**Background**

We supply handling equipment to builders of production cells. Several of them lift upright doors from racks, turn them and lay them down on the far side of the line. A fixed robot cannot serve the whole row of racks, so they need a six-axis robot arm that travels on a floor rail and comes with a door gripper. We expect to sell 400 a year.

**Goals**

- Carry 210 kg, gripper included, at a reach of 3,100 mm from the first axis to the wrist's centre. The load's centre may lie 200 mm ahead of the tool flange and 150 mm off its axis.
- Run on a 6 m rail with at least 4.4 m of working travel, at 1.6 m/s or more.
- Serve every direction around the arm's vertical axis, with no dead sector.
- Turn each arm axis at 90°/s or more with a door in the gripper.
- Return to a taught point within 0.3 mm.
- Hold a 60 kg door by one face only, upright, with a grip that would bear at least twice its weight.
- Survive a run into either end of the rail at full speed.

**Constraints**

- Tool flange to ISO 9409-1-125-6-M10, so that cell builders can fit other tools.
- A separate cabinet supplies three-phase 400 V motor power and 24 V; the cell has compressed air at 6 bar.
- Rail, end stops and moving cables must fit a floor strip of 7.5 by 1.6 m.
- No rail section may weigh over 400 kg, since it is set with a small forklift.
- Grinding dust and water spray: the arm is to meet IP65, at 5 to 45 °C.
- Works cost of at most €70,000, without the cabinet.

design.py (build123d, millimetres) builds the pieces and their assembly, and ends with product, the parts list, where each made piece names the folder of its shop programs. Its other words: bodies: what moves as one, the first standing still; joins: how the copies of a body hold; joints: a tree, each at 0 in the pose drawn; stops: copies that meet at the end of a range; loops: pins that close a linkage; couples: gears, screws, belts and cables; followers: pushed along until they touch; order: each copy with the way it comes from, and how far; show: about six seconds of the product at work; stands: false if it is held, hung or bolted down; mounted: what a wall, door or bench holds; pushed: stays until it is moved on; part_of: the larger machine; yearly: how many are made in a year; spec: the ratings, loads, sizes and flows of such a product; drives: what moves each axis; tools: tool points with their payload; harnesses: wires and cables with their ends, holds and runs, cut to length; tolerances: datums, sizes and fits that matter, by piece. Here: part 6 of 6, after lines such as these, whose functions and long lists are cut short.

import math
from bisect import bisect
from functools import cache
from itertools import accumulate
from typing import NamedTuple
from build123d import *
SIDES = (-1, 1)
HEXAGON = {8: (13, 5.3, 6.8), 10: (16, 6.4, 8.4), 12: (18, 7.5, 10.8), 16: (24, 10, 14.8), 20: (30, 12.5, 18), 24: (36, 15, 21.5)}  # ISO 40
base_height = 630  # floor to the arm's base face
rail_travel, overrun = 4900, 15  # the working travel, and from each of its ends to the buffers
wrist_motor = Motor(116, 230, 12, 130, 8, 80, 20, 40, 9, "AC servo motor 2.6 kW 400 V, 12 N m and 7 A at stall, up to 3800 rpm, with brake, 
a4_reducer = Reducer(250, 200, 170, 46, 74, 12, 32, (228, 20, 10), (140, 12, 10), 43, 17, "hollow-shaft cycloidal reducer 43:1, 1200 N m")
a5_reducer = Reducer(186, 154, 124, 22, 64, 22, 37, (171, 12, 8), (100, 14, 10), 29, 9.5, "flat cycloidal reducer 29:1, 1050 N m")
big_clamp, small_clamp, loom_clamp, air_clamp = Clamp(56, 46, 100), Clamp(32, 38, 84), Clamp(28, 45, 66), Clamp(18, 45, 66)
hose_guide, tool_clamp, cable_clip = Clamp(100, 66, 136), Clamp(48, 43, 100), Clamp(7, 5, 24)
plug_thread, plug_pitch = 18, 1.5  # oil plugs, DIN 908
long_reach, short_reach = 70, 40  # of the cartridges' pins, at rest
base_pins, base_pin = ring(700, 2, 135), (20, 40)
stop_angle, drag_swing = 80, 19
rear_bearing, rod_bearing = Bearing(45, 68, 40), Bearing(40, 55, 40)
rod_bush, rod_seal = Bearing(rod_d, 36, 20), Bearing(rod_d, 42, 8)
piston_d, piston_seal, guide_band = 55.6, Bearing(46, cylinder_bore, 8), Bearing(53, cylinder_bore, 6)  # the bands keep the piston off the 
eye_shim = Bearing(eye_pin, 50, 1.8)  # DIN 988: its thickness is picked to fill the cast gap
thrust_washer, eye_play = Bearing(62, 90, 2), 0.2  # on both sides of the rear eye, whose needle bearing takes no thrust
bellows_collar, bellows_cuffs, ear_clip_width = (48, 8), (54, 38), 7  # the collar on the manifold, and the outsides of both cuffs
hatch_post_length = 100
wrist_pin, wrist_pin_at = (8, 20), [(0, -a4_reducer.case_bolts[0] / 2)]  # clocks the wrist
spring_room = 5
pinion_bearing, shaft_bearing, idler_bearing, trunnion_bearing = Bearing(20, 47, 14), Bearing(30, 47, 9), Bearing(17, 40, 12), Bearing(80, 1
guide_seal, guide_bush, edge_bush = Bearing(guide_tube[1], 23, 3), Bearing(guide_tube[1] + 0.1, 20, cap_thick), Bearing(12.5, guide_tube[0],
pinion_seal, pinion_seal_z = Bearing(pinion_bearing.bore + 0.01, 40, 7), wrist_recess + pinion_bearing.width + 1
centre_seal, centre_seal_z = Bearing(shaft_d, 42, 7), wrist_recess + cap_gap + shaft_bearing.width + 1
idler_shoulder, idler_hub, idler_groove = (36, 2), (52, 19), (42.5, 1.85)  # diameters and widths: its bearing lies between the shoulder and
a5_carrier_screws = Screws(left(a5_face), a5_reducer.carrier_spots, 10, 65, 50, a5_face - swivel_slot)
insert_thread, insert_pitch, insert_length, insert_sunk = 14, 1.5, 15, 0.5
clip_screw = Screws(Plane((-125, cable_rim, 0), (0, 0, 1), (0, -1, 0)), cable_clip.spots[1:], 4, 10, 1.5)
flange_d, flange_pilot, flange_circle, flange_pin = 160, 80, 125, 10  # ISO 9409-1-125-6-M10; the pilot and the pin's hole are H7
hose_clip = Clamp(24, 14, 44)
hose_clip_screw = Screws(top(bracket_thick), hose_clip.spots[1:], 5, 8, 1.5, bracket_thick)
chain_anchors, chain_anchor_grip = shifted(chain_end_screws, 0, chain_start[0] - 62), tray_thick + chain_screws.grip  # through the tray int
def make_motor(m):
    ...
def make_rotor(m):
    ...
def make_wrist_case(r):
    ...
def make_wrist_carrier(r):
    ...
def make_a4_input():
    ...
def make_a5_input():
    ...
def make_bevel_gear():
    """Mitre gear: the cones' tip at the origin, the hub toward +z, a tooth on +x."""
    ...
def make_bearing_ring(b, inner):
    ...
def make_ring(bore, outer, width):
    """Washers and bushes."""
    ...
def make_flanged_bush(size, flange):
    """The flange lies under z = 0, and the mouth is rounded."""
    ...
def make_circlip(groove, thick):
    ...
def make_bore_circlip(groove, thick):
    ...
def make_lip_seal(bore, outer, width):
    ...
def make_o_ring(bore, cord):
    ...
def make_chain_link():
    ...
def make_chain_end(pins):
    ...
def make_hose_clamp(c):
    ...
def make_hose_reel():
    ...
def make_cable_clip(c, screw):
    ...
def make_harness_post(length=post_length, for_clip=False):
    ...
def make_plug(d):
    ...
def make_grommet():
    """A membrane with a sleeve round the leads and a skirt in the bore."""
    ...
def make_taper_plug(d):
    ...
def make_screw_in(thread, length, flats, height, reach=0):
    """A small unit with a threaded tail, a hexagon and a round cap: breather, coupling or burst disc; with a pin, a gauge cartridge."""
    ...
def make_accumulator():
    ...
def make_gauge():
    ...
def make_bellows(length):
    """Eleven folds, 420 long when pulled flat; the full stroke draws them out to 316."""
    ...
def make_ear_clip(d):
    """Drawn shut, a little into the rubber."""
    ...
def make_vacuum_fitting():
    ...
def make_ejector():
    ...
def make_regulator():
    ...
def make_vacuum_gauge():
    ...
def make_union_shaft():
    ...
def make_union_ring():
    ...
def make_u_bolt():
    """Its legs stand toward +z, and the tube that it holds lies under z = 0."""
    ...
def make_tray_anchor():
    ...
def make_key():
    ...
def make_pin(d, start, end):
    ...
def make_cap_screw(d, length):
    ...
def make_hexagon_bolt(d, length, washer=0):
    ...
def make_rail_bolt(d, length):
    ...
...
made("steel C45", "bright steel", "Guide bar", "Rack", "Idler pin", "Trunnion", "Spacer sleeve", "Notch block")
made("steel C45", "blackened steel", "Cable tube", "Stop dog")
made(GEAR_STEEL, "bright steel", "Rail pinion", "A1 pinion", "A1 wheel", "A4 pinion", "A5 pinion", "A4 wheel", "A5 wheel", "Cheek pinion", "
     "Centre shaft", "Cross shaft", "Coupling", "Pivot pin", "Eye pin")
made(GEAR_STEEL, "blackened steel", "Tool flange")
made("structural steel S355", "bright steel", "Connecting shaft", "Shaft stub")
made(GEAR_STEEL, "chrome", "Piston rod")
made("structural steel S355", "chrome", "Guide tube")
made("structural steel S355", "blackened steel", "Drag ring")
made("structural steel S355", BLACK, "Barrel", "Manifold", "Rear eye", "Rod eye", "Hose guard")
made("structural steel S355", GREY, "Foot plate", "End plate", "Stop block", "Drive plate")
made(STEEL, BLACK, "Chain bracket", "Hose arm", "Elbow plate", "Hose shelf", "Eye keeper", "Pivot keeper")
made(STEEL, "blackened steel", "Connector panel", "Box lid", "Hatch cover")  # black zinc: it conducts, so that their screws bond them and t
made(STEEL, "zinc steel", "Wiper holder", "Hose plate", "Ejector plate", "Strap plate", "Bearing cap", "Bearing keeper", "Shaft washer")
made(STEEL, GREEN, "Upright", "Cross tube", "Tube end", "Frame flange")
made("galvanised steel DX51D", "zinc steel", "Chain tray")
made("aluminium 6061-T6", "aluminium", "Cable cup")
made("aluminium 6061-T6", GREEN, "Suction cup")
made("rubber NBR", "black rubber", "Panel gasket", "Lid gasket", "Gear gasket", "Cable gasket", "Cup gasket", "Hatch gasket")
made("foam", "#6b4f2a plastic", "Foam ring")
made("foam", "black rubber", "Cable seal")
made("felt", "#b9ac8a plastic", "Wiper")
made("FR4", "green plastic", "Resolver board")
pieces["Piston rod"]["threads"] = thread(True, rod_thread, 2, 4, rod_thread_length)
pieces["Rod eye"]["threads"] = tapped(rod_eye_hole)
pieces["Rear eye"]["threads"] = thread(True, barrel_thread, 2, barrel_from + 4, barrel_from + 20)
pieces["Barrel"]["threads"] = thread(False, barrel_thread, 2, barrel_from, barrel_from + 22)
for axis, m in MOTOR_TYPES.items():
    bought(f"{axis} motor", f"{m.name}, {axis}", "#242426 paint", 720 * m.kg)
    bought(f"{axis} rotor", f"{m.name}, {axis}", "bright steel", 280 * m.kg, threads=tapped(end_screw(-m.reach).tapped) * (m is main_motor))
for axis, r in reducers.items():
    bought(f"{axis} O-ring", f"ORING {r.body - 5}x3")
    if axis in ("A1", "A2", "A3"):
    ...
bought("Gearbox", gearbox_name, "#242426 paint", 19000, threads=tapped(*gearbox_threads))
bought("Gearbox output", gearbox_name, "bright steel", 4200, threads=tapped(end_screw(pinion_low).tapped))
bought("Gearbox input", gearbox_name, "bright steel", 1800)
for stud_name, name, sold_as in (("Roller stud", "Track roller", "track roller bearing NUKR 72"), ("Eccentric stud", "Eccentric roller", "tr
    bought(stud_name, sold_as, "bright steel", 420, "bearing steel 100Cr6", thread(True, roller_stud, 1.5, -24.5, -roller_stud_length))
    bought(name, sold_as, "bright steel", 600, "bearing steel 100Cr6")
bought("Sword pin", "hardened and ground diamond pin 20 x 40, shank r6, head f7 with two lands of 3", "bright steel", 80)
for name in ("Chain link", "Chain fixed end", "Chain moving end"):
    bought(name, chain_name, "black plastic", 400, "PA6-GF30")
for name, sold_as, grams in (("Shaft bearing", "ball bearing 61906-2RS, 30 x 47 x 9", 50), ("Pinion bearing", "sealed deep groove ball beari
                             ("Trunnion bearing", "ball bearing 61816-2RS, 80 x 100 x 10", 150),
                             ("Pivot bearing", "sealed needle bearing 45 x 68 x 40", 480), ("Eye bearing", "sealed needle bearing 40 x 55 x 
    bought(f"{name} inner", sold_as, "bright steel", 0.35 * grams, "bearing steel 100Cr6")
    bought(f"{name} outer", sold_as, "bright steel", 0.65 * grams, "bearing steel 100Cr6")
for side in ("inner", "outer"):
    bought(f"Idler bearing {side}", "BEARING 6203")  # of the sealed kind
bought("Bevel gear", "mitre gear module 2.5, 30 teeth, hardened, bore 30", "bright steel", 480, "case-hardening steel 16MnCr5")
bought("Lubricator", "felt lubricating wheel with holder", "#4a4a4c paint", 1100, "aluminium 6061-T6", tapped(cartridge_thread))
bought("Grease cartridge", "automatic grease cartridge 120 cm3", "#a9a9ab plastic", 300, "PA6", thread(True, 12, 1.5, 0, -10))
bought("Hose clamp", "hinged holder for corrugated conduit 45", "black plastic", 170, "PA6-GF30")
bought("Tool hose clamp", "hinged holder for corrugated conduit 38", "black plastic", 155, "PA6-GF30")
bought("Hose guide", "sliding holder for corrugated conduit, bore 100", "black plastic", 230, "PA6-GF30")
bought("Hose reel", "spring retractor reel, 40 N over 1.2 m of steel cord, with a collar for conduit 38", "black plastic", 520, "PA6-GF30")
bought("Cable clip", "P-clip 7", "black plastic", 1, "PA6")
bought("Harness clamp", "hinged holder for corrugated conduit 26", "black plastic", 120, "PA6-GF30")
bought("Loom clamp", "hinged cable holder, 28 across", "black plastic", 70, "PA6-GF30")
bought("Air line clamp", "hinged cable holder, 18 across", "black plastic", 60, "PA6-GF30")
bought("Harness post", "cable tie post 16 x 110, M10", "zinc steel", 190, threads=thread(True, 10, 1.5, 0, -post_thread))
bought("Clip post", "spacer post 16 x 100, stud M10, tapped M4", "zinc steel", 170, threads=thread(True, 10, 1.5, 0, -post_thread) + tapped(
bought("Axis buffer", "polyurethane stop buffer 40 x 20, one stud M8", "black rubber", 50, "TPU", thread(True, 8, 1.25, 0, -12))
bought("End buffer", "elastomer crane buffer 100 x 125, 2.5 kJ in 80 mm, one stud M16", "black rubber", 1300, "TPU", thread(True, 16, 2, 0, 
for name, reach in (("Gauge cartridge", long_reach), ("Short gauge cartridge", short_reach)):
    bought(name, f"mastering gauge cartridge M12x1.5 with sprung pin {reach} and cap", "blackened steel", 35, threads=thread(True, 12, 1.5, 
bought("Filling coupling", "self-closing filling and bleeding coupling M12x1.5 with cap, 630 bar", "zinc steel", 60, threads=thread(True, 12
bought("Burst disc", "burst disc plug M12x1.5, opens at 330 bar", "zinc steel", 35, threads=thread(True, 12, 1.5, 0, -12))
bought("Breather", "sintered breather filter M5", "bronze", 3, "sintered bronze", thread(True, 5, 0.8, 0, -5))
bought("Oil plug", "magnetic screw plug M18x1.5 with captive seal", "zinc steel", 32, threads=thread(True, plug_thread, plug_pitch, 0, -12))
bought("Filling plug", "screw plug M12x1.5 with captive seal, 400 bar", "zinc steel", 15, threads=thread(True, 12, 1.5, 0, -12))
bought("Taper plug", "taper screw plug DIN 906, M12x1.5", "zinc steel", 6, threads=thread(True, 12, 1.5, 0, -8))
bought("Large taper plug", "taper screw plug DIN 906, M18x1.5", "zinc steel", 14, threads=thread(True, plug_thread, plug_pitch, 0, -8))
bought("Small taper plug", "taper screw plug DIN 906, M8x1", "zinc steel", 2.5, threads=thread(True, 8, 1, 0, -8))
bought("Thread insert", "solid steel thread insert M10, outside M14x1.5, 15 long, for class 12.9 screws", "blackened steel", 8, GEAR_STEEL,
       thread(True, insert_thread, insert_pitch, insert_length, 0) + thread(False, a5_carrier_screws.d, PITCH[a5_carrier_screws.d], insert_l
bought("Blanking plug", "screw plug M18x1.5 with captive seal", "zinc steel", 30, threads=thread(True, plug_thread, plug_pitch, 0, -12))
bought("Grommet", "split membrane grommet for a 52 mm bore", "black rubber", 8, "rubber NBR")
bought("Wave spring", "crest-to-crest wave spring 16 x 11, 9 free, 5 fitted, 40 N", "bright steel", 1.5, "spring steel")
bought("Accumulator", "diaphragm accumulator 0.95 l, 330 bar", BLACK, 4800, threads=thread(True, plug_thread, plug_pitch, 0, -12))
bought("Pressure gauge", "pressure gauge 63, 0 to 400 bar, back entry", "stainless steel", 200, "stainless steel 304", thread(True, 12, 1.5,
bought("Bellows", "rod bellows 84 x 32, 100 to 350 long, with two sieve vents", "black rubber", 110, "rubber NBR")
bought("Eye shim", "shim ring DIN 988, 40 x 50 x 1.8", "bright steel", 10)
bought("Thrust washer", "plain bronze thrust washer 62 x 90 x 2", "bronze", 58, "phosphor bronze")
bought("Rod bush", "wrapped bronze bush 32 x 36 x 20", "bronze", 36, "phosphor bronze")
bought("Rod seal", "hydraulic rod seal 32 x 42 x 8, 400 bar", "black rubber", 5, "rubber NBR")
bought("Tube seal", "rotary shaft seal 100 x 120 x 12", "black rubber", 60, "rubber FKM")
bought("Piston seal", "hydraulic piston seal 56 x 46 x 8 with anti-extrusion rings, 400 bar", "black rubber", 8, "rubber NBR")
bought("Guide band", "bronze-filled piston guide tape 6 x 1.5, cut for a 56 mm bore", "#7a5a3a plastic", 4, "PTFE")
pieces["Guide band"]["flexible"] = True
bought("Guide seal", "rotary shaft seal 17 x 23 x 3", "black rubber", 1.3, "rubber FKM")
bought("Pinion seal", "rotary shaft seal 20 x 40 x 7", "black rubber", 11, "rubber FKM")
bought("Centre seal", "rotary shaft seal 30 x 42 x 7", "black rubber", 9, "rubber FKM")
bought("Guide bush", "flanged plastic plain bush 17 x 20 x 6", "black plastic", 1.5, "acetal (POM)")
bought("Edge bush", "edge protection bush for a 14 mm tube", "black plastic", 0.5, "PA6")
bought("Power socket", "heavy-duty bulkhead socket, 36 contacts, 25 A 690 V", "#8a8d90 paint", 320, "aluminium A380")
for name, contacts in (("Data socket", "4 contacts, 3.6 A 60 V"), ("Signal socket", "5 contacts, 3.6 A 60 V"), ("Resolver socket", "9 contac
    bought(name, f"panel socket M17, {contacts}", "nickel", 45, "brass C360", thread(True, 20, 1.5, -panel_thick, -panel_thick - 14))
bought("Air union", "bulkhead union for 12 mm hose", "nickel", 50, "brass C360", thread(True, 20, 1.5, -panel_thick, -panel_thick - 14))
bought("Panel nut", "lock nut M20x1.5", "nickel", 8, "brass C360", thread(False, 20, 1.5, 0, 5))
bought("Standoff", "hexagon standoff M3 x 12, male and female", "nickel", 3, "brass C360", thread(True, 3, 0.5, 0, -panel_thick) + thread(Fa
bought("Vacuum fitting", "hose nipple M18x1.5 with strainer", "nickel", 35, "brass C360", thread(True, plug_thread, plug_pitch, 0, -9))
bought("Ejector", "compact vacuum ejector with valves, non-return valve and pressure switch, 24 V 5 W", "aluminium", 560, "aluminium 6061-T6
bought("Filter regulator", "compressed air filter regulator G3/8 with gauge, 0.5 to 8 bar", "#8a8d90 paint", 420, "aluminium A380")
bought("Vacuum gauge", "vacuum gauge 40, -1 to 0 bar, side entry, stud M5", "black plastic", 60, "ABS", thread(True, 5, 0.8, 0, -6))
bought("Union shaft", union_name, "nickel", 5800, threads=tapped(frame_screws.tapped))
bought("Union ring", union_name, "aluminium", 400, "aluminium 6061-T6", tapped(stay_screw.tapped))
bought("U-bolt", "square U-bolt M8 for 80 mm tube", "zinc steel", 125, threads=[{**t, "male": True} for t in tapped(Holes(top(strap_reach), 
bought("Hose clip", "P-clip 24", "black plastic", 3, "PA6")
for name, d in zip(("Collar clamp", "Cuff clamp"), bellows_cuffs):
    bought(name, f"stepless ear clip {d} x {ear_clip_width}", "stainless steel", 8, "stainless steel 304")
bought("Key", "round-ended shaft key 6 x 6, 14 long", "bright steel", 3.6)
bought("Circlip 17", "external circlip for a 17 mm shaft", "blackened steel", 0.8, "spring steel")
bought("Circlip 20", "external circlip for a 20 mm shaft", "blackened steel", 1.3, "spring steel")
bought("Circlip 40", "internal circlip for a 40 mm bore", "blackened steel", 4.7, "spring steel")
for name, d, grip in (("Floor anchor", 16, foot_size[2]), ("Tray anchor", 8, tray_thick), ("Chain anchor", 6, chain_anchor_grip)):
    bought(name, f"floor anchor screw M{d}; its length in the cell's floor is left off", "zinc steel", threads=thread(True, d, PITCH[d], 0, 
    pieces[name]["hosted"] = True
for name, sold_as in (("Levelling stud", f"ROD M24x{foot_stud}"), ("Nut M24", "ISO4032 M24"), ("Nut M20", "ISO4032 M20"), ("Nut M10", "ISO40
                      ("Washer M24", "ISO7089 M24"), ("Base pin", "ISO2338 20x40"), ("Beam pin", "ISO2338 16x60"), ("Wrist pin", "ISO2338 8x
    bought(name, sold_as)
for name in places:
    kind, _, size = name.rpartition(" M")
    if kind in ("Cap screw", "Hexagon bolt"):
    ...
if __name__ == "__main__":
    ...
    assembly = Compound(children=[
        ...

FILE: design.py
        *[at * make_bearing_ring(shaft_bearing, True) for at in places["Shaft bearing inner"]],  # Shaft bearing inner
        *[at * make_bearing_ring(shaft_bearing, False) for at in places["Shaft bearing outer"]],  # Shaft bearing outer
        *[at * make_key() for at in places["Key"]],  # Key
        *[at * make_bearing_ring(trunnion_bearing, True) for at in places["Trunnion bearing inner"]],  # Trunnion bearing inner
        *[at * make_bearing_ring(trunnion_bearing, False) for at in places["Trunnion bearing outer"]],  # Trunnion bearing outer
        *[at * make_bearing_ring(idler_bearing, True) for at in places["Idler bearing inner"]],  # Idler bearing inner
        *[at * make_bearing_ring(idler_bearing, False) for at in places["Idler bearing outer"]],  # Idler bearing outer
        *[at * make_bevel_gear() for at in places["Bevel gear"]],  # Bevel gear
        *[at * make_wrist_case(a4_reducer) for at in places["A4 case"]],  # A4 case
        *[at * make_wrist_carrier(a4_reducer) for at in places["A4 carrier"]],  # A4 carrier
        *[at * make_a4_input() for at in places["A4 input"]],  # A4 input
        *[at * make_o_ring(a4_reducer.body - 5, 3) for at in places["A4 O-ring"]],  # A4 O-ring
        *[at * make_wrist_case(a5_reducer) for at in places["A5 case"]],  # A5 case
        *[at * make_wrist_carrier(a5_reducer) for at in places["A5 carrier"]],  # A5 carrier
        *[at * make_a5_input() for at in places["A5 input"]],  # A5 input
        *[at * make_o_ring(a5_reducer.body - 5, 3) for at in places["A5 O-ring"]],  # A5 O-ring
        *[at * make_ring(a5_carrier_screws.d, insert_thread, insert_length) for at in places["Thread insert"]],  # Thread insert
        *[at * make_circlip(16.2, 1) for at in places["Circlip 17"]],  # Circlip 17
        *[at * make_bore_circlip(idler_groove[0], 1.75) for at in places["Circlip 40"]],  # Circlip 40
        *[at * make_taper_plug(12) for at in places["Taper plug"]],  # Taper plug
        *[at * make_taper_plug(8) for at in places["Small taper plug"]],  # Small taper plug
        *[at * make_taper_plug(plug_thread) for at in places["Large taper plug"]],  # Large taper plug
        *[at * make_lip_seal(*guide_seal) for at in places["Guide seal"]],  # Guide seal
        *[at * make_lip_seal(*pinion_seal) for at in places["Pinion seal"]],  # Pinion seal
        *[at * make_lip_seal(*centre_seal) for at in places["Centre seal"]],  # Centre seal
        *[at * make_flanged_bush(guide_bush, 25) for at in places["Guide bush"]],  # Guide bush
        *[at * make_flanged_bush(edge_bush, 16.8) for at in places["Edge bush"]],  # Edge bush
        *[at * make_pin(wrist_pin[0], 0, wrist_pin[1]) for at in places["Wrist pin"]],  # Wrist pin
        *[at * make_bearing_ring(pinion_bearing, True) for at in places["Pinion bearing inner"]],  # Pinion bearing inner
        *[at * make_bearing_ring(pinion_bearing, False) for at in places["Pinion bearing outer"]],  # Pinion bearing outer
        *[at * make_circlip(19, 1.2) for at in places["Circlip 20"]],  # Circlip 20
        *[at * make_pin(5, -5, 0) for at in places["Set screw"]],  # Set screw
        *[at * make_ring(11, 16, spring_room) for at in places["Wave spring"]],  # Wave spring
        *[at * make_motor(wrist_motor) for at in places["A4 motor"]],  # A4 motor
        *[at * make_rotor(wrist_motor) for at in places["A4 rotor"]],  # A4 rotor
        *[at * make_motor(wrist_motor) for at in places["A5 motor"]],  # A5 motor
        *[at * make_rotor(wrist_motor) for at in places["A5 rotor"]],  # A5 rotor
        *[at * make_pin(flange_pin, 0, 24) for at in places["Flange pin"]],  # Flange pin
        *[at * make_ejector() for at in places["Ejector"]],  # Ejector
        *[at * make_regulator() for at in places["Filter regulator"]],  # Filter regulator
        *[at * make_vacuum_gauge() for at in places["Vacuum gauge"]],  # Vacuum gauge
        *[at * make_union_shaft() for at in places["Union shaft"]],  # Union shaft
        *[at * make_union_ring() for at in places["Union ring"]],  # Union ring
        *[at * make_u_bolt() for at in places["U-bolt"]],  # U-bolt
        *[at * make_cable_clip(hose_clip, hose_clip_screw.d) for at in places["Hose clip"]],  # Hose clip
        *[at * make_vacuum_fitting() for at in places["Vacuum fitting"]],  # Vacuum fitting
        *[at * make_plug(plug_thread) for at in places["Blanking plug"]],  # Blanking plug
        *[at * make_ring(*piston_seal) for at in places["Piston seal"]],  # Piston seal
        *[at * make_ring(*guide_band) for at in places["Guide band"]],  # Guide band
        *[at * make_ring(*eye_shim) for at in places["Eye shim"]],  # Eye shim
        *[at * make_ring(*thrust_washer) for at in places["Thrust washer"]],  # Thrust washer
        *[at * make_screw_in(5, 5, 8, 6) for at in places["Breather"]],  # Breather
        *[at * make_screw_in(12, 12, 17, 36) for at in places["Filling coupling"]],  # Filling coupling
        *[at * make_screw_in(12, 12, 17, 14) for at in places["Burst disc"]],  # Burst disc
        *[at * make_ring(*rod_bush) for at in places["Rod bush"]],  # Rod bush
        *[at * make_lip_seal(*rod_seal) for at in places["Rod seal"]],  # Rod seal
        *[at * make_bellows(bellows_length) for at in places["Bellows"]],  # Bellows
        *[at * make_ear_clip(bellows_cuffs[0]) for at in places["Collar clamp"]],  # Collar clamp
        *[at * make_ear_clip(bellows_cuffs[1]) for at in places["Cuff clamp"]],  # Cuff clamp
        *[at * make_accumulator() for at in places["Accumulator"]],  # Accumulator
        *[at * make_gauge() for at in places["Pressure gauge"]],  # Pressure gauge
        *[at * make_bearing_ring(rear_bearing, True) for at in places["Pivot bearing inner"]],  # Pivot bearing inner
        *[at * make_bearing_ring(rear_bearing, False) for at in places["Pivot bearing outer"]],  # Pivot bearing outer
        *[at * make_bearing_ring(rod_bearing, True) for at in places["Eye bearing inner"]],  # Eye bearing inner
        *[at * make_bearing_ring(rod_bearing, False) for at in places["Eye bearing outer"]],  # Eye bearing outer
        *[at * make_screw_in(12, 12, 14, 20, long_reach) for at in places["Gauge cartridge"]],  # Gauge cartridge
        *[at * make_screw_in(12, 12, 14, 20, short_reach) for at in places["Short gauge cartridge"]],  # Short gauge cartridge
        *[at * make_grommet() for at in places["Grommet"]],  # Grommet
        *[at * make_hose_clamp(small_clamp) for at in places["Harness clamp"]],  # Harness clamp
        *[at * make_hose_clamp(big_clamp) for at in places["Hose clamp"]],  # Hose clamp
        *[at * make_hose_clamp(tool_clamp) for at in places["Tool hose clamp"]],  # Tool hose clamp
        *[at * make_hose_clamp(hose_guide) for at in places["Hose guide"]],  # Hose guide
        *[at * make_hose_reel() for at in places["Hose reel"]],  # Hose reel
        *[at * make_cable_clip(cable_clip, clip_screw.d) for at in places["Cable clip"]],  # Cable clip
        *[at * make_harness_post() for at in places["Harness post"]],  # Harness post
        *[at * make_harness_post(hatch_post_length, True) for at in places["Clip post"]],  # Clip post
        *[at * make_tray_anchor() for at in places["Tray anchor"]],  # Tray anchor
        *[at * make_chain_link() for at in places["Chain link"]],  # Chain link
        *[at * make_chain_end(True) for at in places["Chain fixed end"]],  # Chain fixed end
        *[at * make_chain_end(False) for at in places["Chain moving end"]],  # Chain moving end
        *[at * make_cap_screw(6, chain_anchor_grip) for at in places["Chain anchor"]],  # Chain anchor
        *[at * make_cap_screw(3, 6) for at in places["Cap screw M3x6"]],  # Cap screw M3x6
        *[at * make_cap_screw(4, 10) for at in places["Cap screw M4x10"]],  # Cap screw M4x10
        *[at * make_cap_screw(5, 8) for at in places["Cap screw M5x8"]],  # Cap screw M5x8
        *[at * make_cap_screw(5, 12) for at in places["Cap screw M5x12"]],  # Cap screw M5x12
        *[at * make_cap_screw(5, 16) for at in places["Cap screw M5x16"]],  # Cap screw M5x16
        *[at * make_cap_screw(5, 50) for at in places["Cap screw M5x50"]],  # Cap screw M5x50
        *[at * make_cap_screw(6, 12) for at in places["Cap screw M6x12"]],  # Cap screw M6x12
        *[at * make_cap_screw(6, 16) for at in places["Cap screw M6x16"]],  # Cap screw M6x16

        *[at * make_cap_screw(6, 20) for at in places["Cap screw M6x20"]],  # Cap screw M6x20
        *[at * make_cap_screw(8, 18) for at in places["Cap screw M8x18"]],  # Cap screw M8x18
        *[at * make_cap_screw(8, 20) for at in places["Cap screw M8x20"]],  # Cap screw M8x20
        *[at * make_cap_screw(8, 25) for at in places["Cap screw M8x25"]],  # Cap screw M8x25
        *[at * make_cap_screw(8, 30) for at in places["Cap screw M8x30"]],  # Cap screw M8x30
        *[at * make_cap_screw(8, 35) for at in places["Cap screw M8x35"]],  # Cap screw M8x35
        *[at * make_cap_screw(8, 40) for at in places["Cap screw M8x40"]],  # Cap screw M8x40
        *[at * make_cap_screw(10, 20) for at in places["Cap screw M10x20"]],  # Cap screw M10x20
        *[at * make_cap_screw(10, 25) for at in places["Cap screw M10x25"]],  # Cap screw M10x25
        *[at * make_cap_screw(10, 30) for at in places["Cap screw M10x30"]],  # Cap screw M10x30
        *[at * make_cap_screw(10, 45) for at in places["Cap screw M10x45"]],  # Cap screw M10x45
        *[at * make_cap_screw(10, 65) for at in places["Cap screw M10x65"]],  # Cap screw M10x65
        *[at * make_cap_screw(10, 75) for at in places["Cap screw M10x75"]],  # Cap screw M10x75
        *[at * make_cap_screw(10, 220) for at in places["Cap screw M10x220"]],  # Cap screw M10x220
        *[at * make_cap_screw(12, 35) for at in places["Cap screw M12x35"]],  # Cap screw M12x35
        *[at * make_cap_screw(12, 40) for at in places["Cap screw M12x40"]],  # Cap screw M12x40
        *[at * make_cap_screw(12, 45) for at in places["Cap screw M12x45"]],  # Cap screw M12x45
        *[at * make_cap_screw(12, 50) for at in places["Cap screw M12x50"]],  # Cap screw M12x50
        *[at * make_cap_screw(12, 55) for at in places["Cap screw M12x55"]],  # Cap screw M12x55
        *[at * make_cap_screw(12, 180) for at in places["Cap screw M12x180"]],  # Cap screw M12x180
        *[at * make_cap_screw(16, 50) for at in places["Cap screw M16x50"]],  # Cap screw M16x50
        *[at * make_cap_screw(16, 60) for at in places["Cap screw M16x60"]],  # Cap screw M16x60
        *[at * make_hexagon_bolt(8, 25) for at in places["Hexagon bolt M8x25"]],  # Hexagon bolt M8x25
        *[at * make_hexagon_bolt(10, 20) for at in places["Hexagon bolt M10x20"]],  # Hexagon bolt M10x20
        *[at * make_hexagon_bolt(20, 90) for at in places["Hexagon bolt M20x90"]],  # Hexagon bolt M20x90
        *[at * make_hexagon_bolt(20, 200) for at in places["Hexagon bolt M20x200"]],  # Hexagon bolt M20x200
        *[at * make_hexagon_bolt(24, 65) for at in places["Hexagon bolt M24x65"]],  # Hexagon bolt M24x65
        *[at * make_nut(8, HEXAGON[8][2]) for at in places["Nut M8"]],  # Nut M8
        *[at * make_nut(10, HEXAGON[10][2]) for at in places["Nut M10"]],  # Nut M10
        *[at * make_nut(20, HEXAGON[20][2]) for at in places["Nut M20"]],  # Nut M20
        *[at * make_nut(24, HEXAGON[24][2]) for at in places["Nut M24"]],  # Nut M24
        *[at * make_rail_bolt(12, 60) for at in places["Rail bolt M12x60"]],  # Rail bolt M12x60
        *[at * make_rail_bolt(16, 55) for at in places["Rail bolt M16x55"]],  # Rail bolt M16x55
        *[at * make_ring(25, 44, 4) for at in places["Washer M24"]],  # Washer M24
    ])

product = {
    "name": "Six-axis industrial robot on a floor rail",
    "yearly": 400,
    "pieces": pieces,
    "bodies": bodies,
    "joins": joins,
    "joints": joints,
    "loops": loops,
    "couples": couples,
    "drives": drives,
    "stops": [*({"joint": "E1", "at": s * (rail_travel / 2 + overrun), "between": ["Carriage-1", f"End buffer-{k}"]} for s, k in zip(SIDES, (1, 3))),
              *({"joint": "drag ring", "at": s * drag_swing, "between": ["Drag ring-1", f"Axis buffer-{k}"]} for k, s in enumerate(SIDES, 1))],
    "followers": [{"joint": "drag ring", "between": ["Drag ring-1", "Stop dog-1"], "pushed": True}],
    "tools": [{"on": "Tool flange-1", "at": TOOL.position, "payload_kg": 210}],
    "harnesses": harnesses,
    # The holes of the base's two pins are reamed to close positions in both castings.
    "tolerances": {piece: {"datums": [[0, 320, face]], "features": [{"at": [*spot, face + into], "size": "H7", "position": 0.1} for spot in base_pins]}
                   for piece, face, into in (("Base", 0, 10), ("Carriage", base_height, -10))},
    "order": order,
    "show": show,
    "stands": False,
    "part_of": "door handling cell",
    "mounted": ["Foot plate-1", "Foot plate-2", f"Foot plate-{len(FEET)}", *(f"Chain tray-{k + 1}" for k in range(len(TRAYS)))],
    "spec": {"grams": 1000 * (1134 + 508 + 6 * 235 + 190), "volts": 400, "mates": [["Tool flange-1", "PCD 125"]]},
}
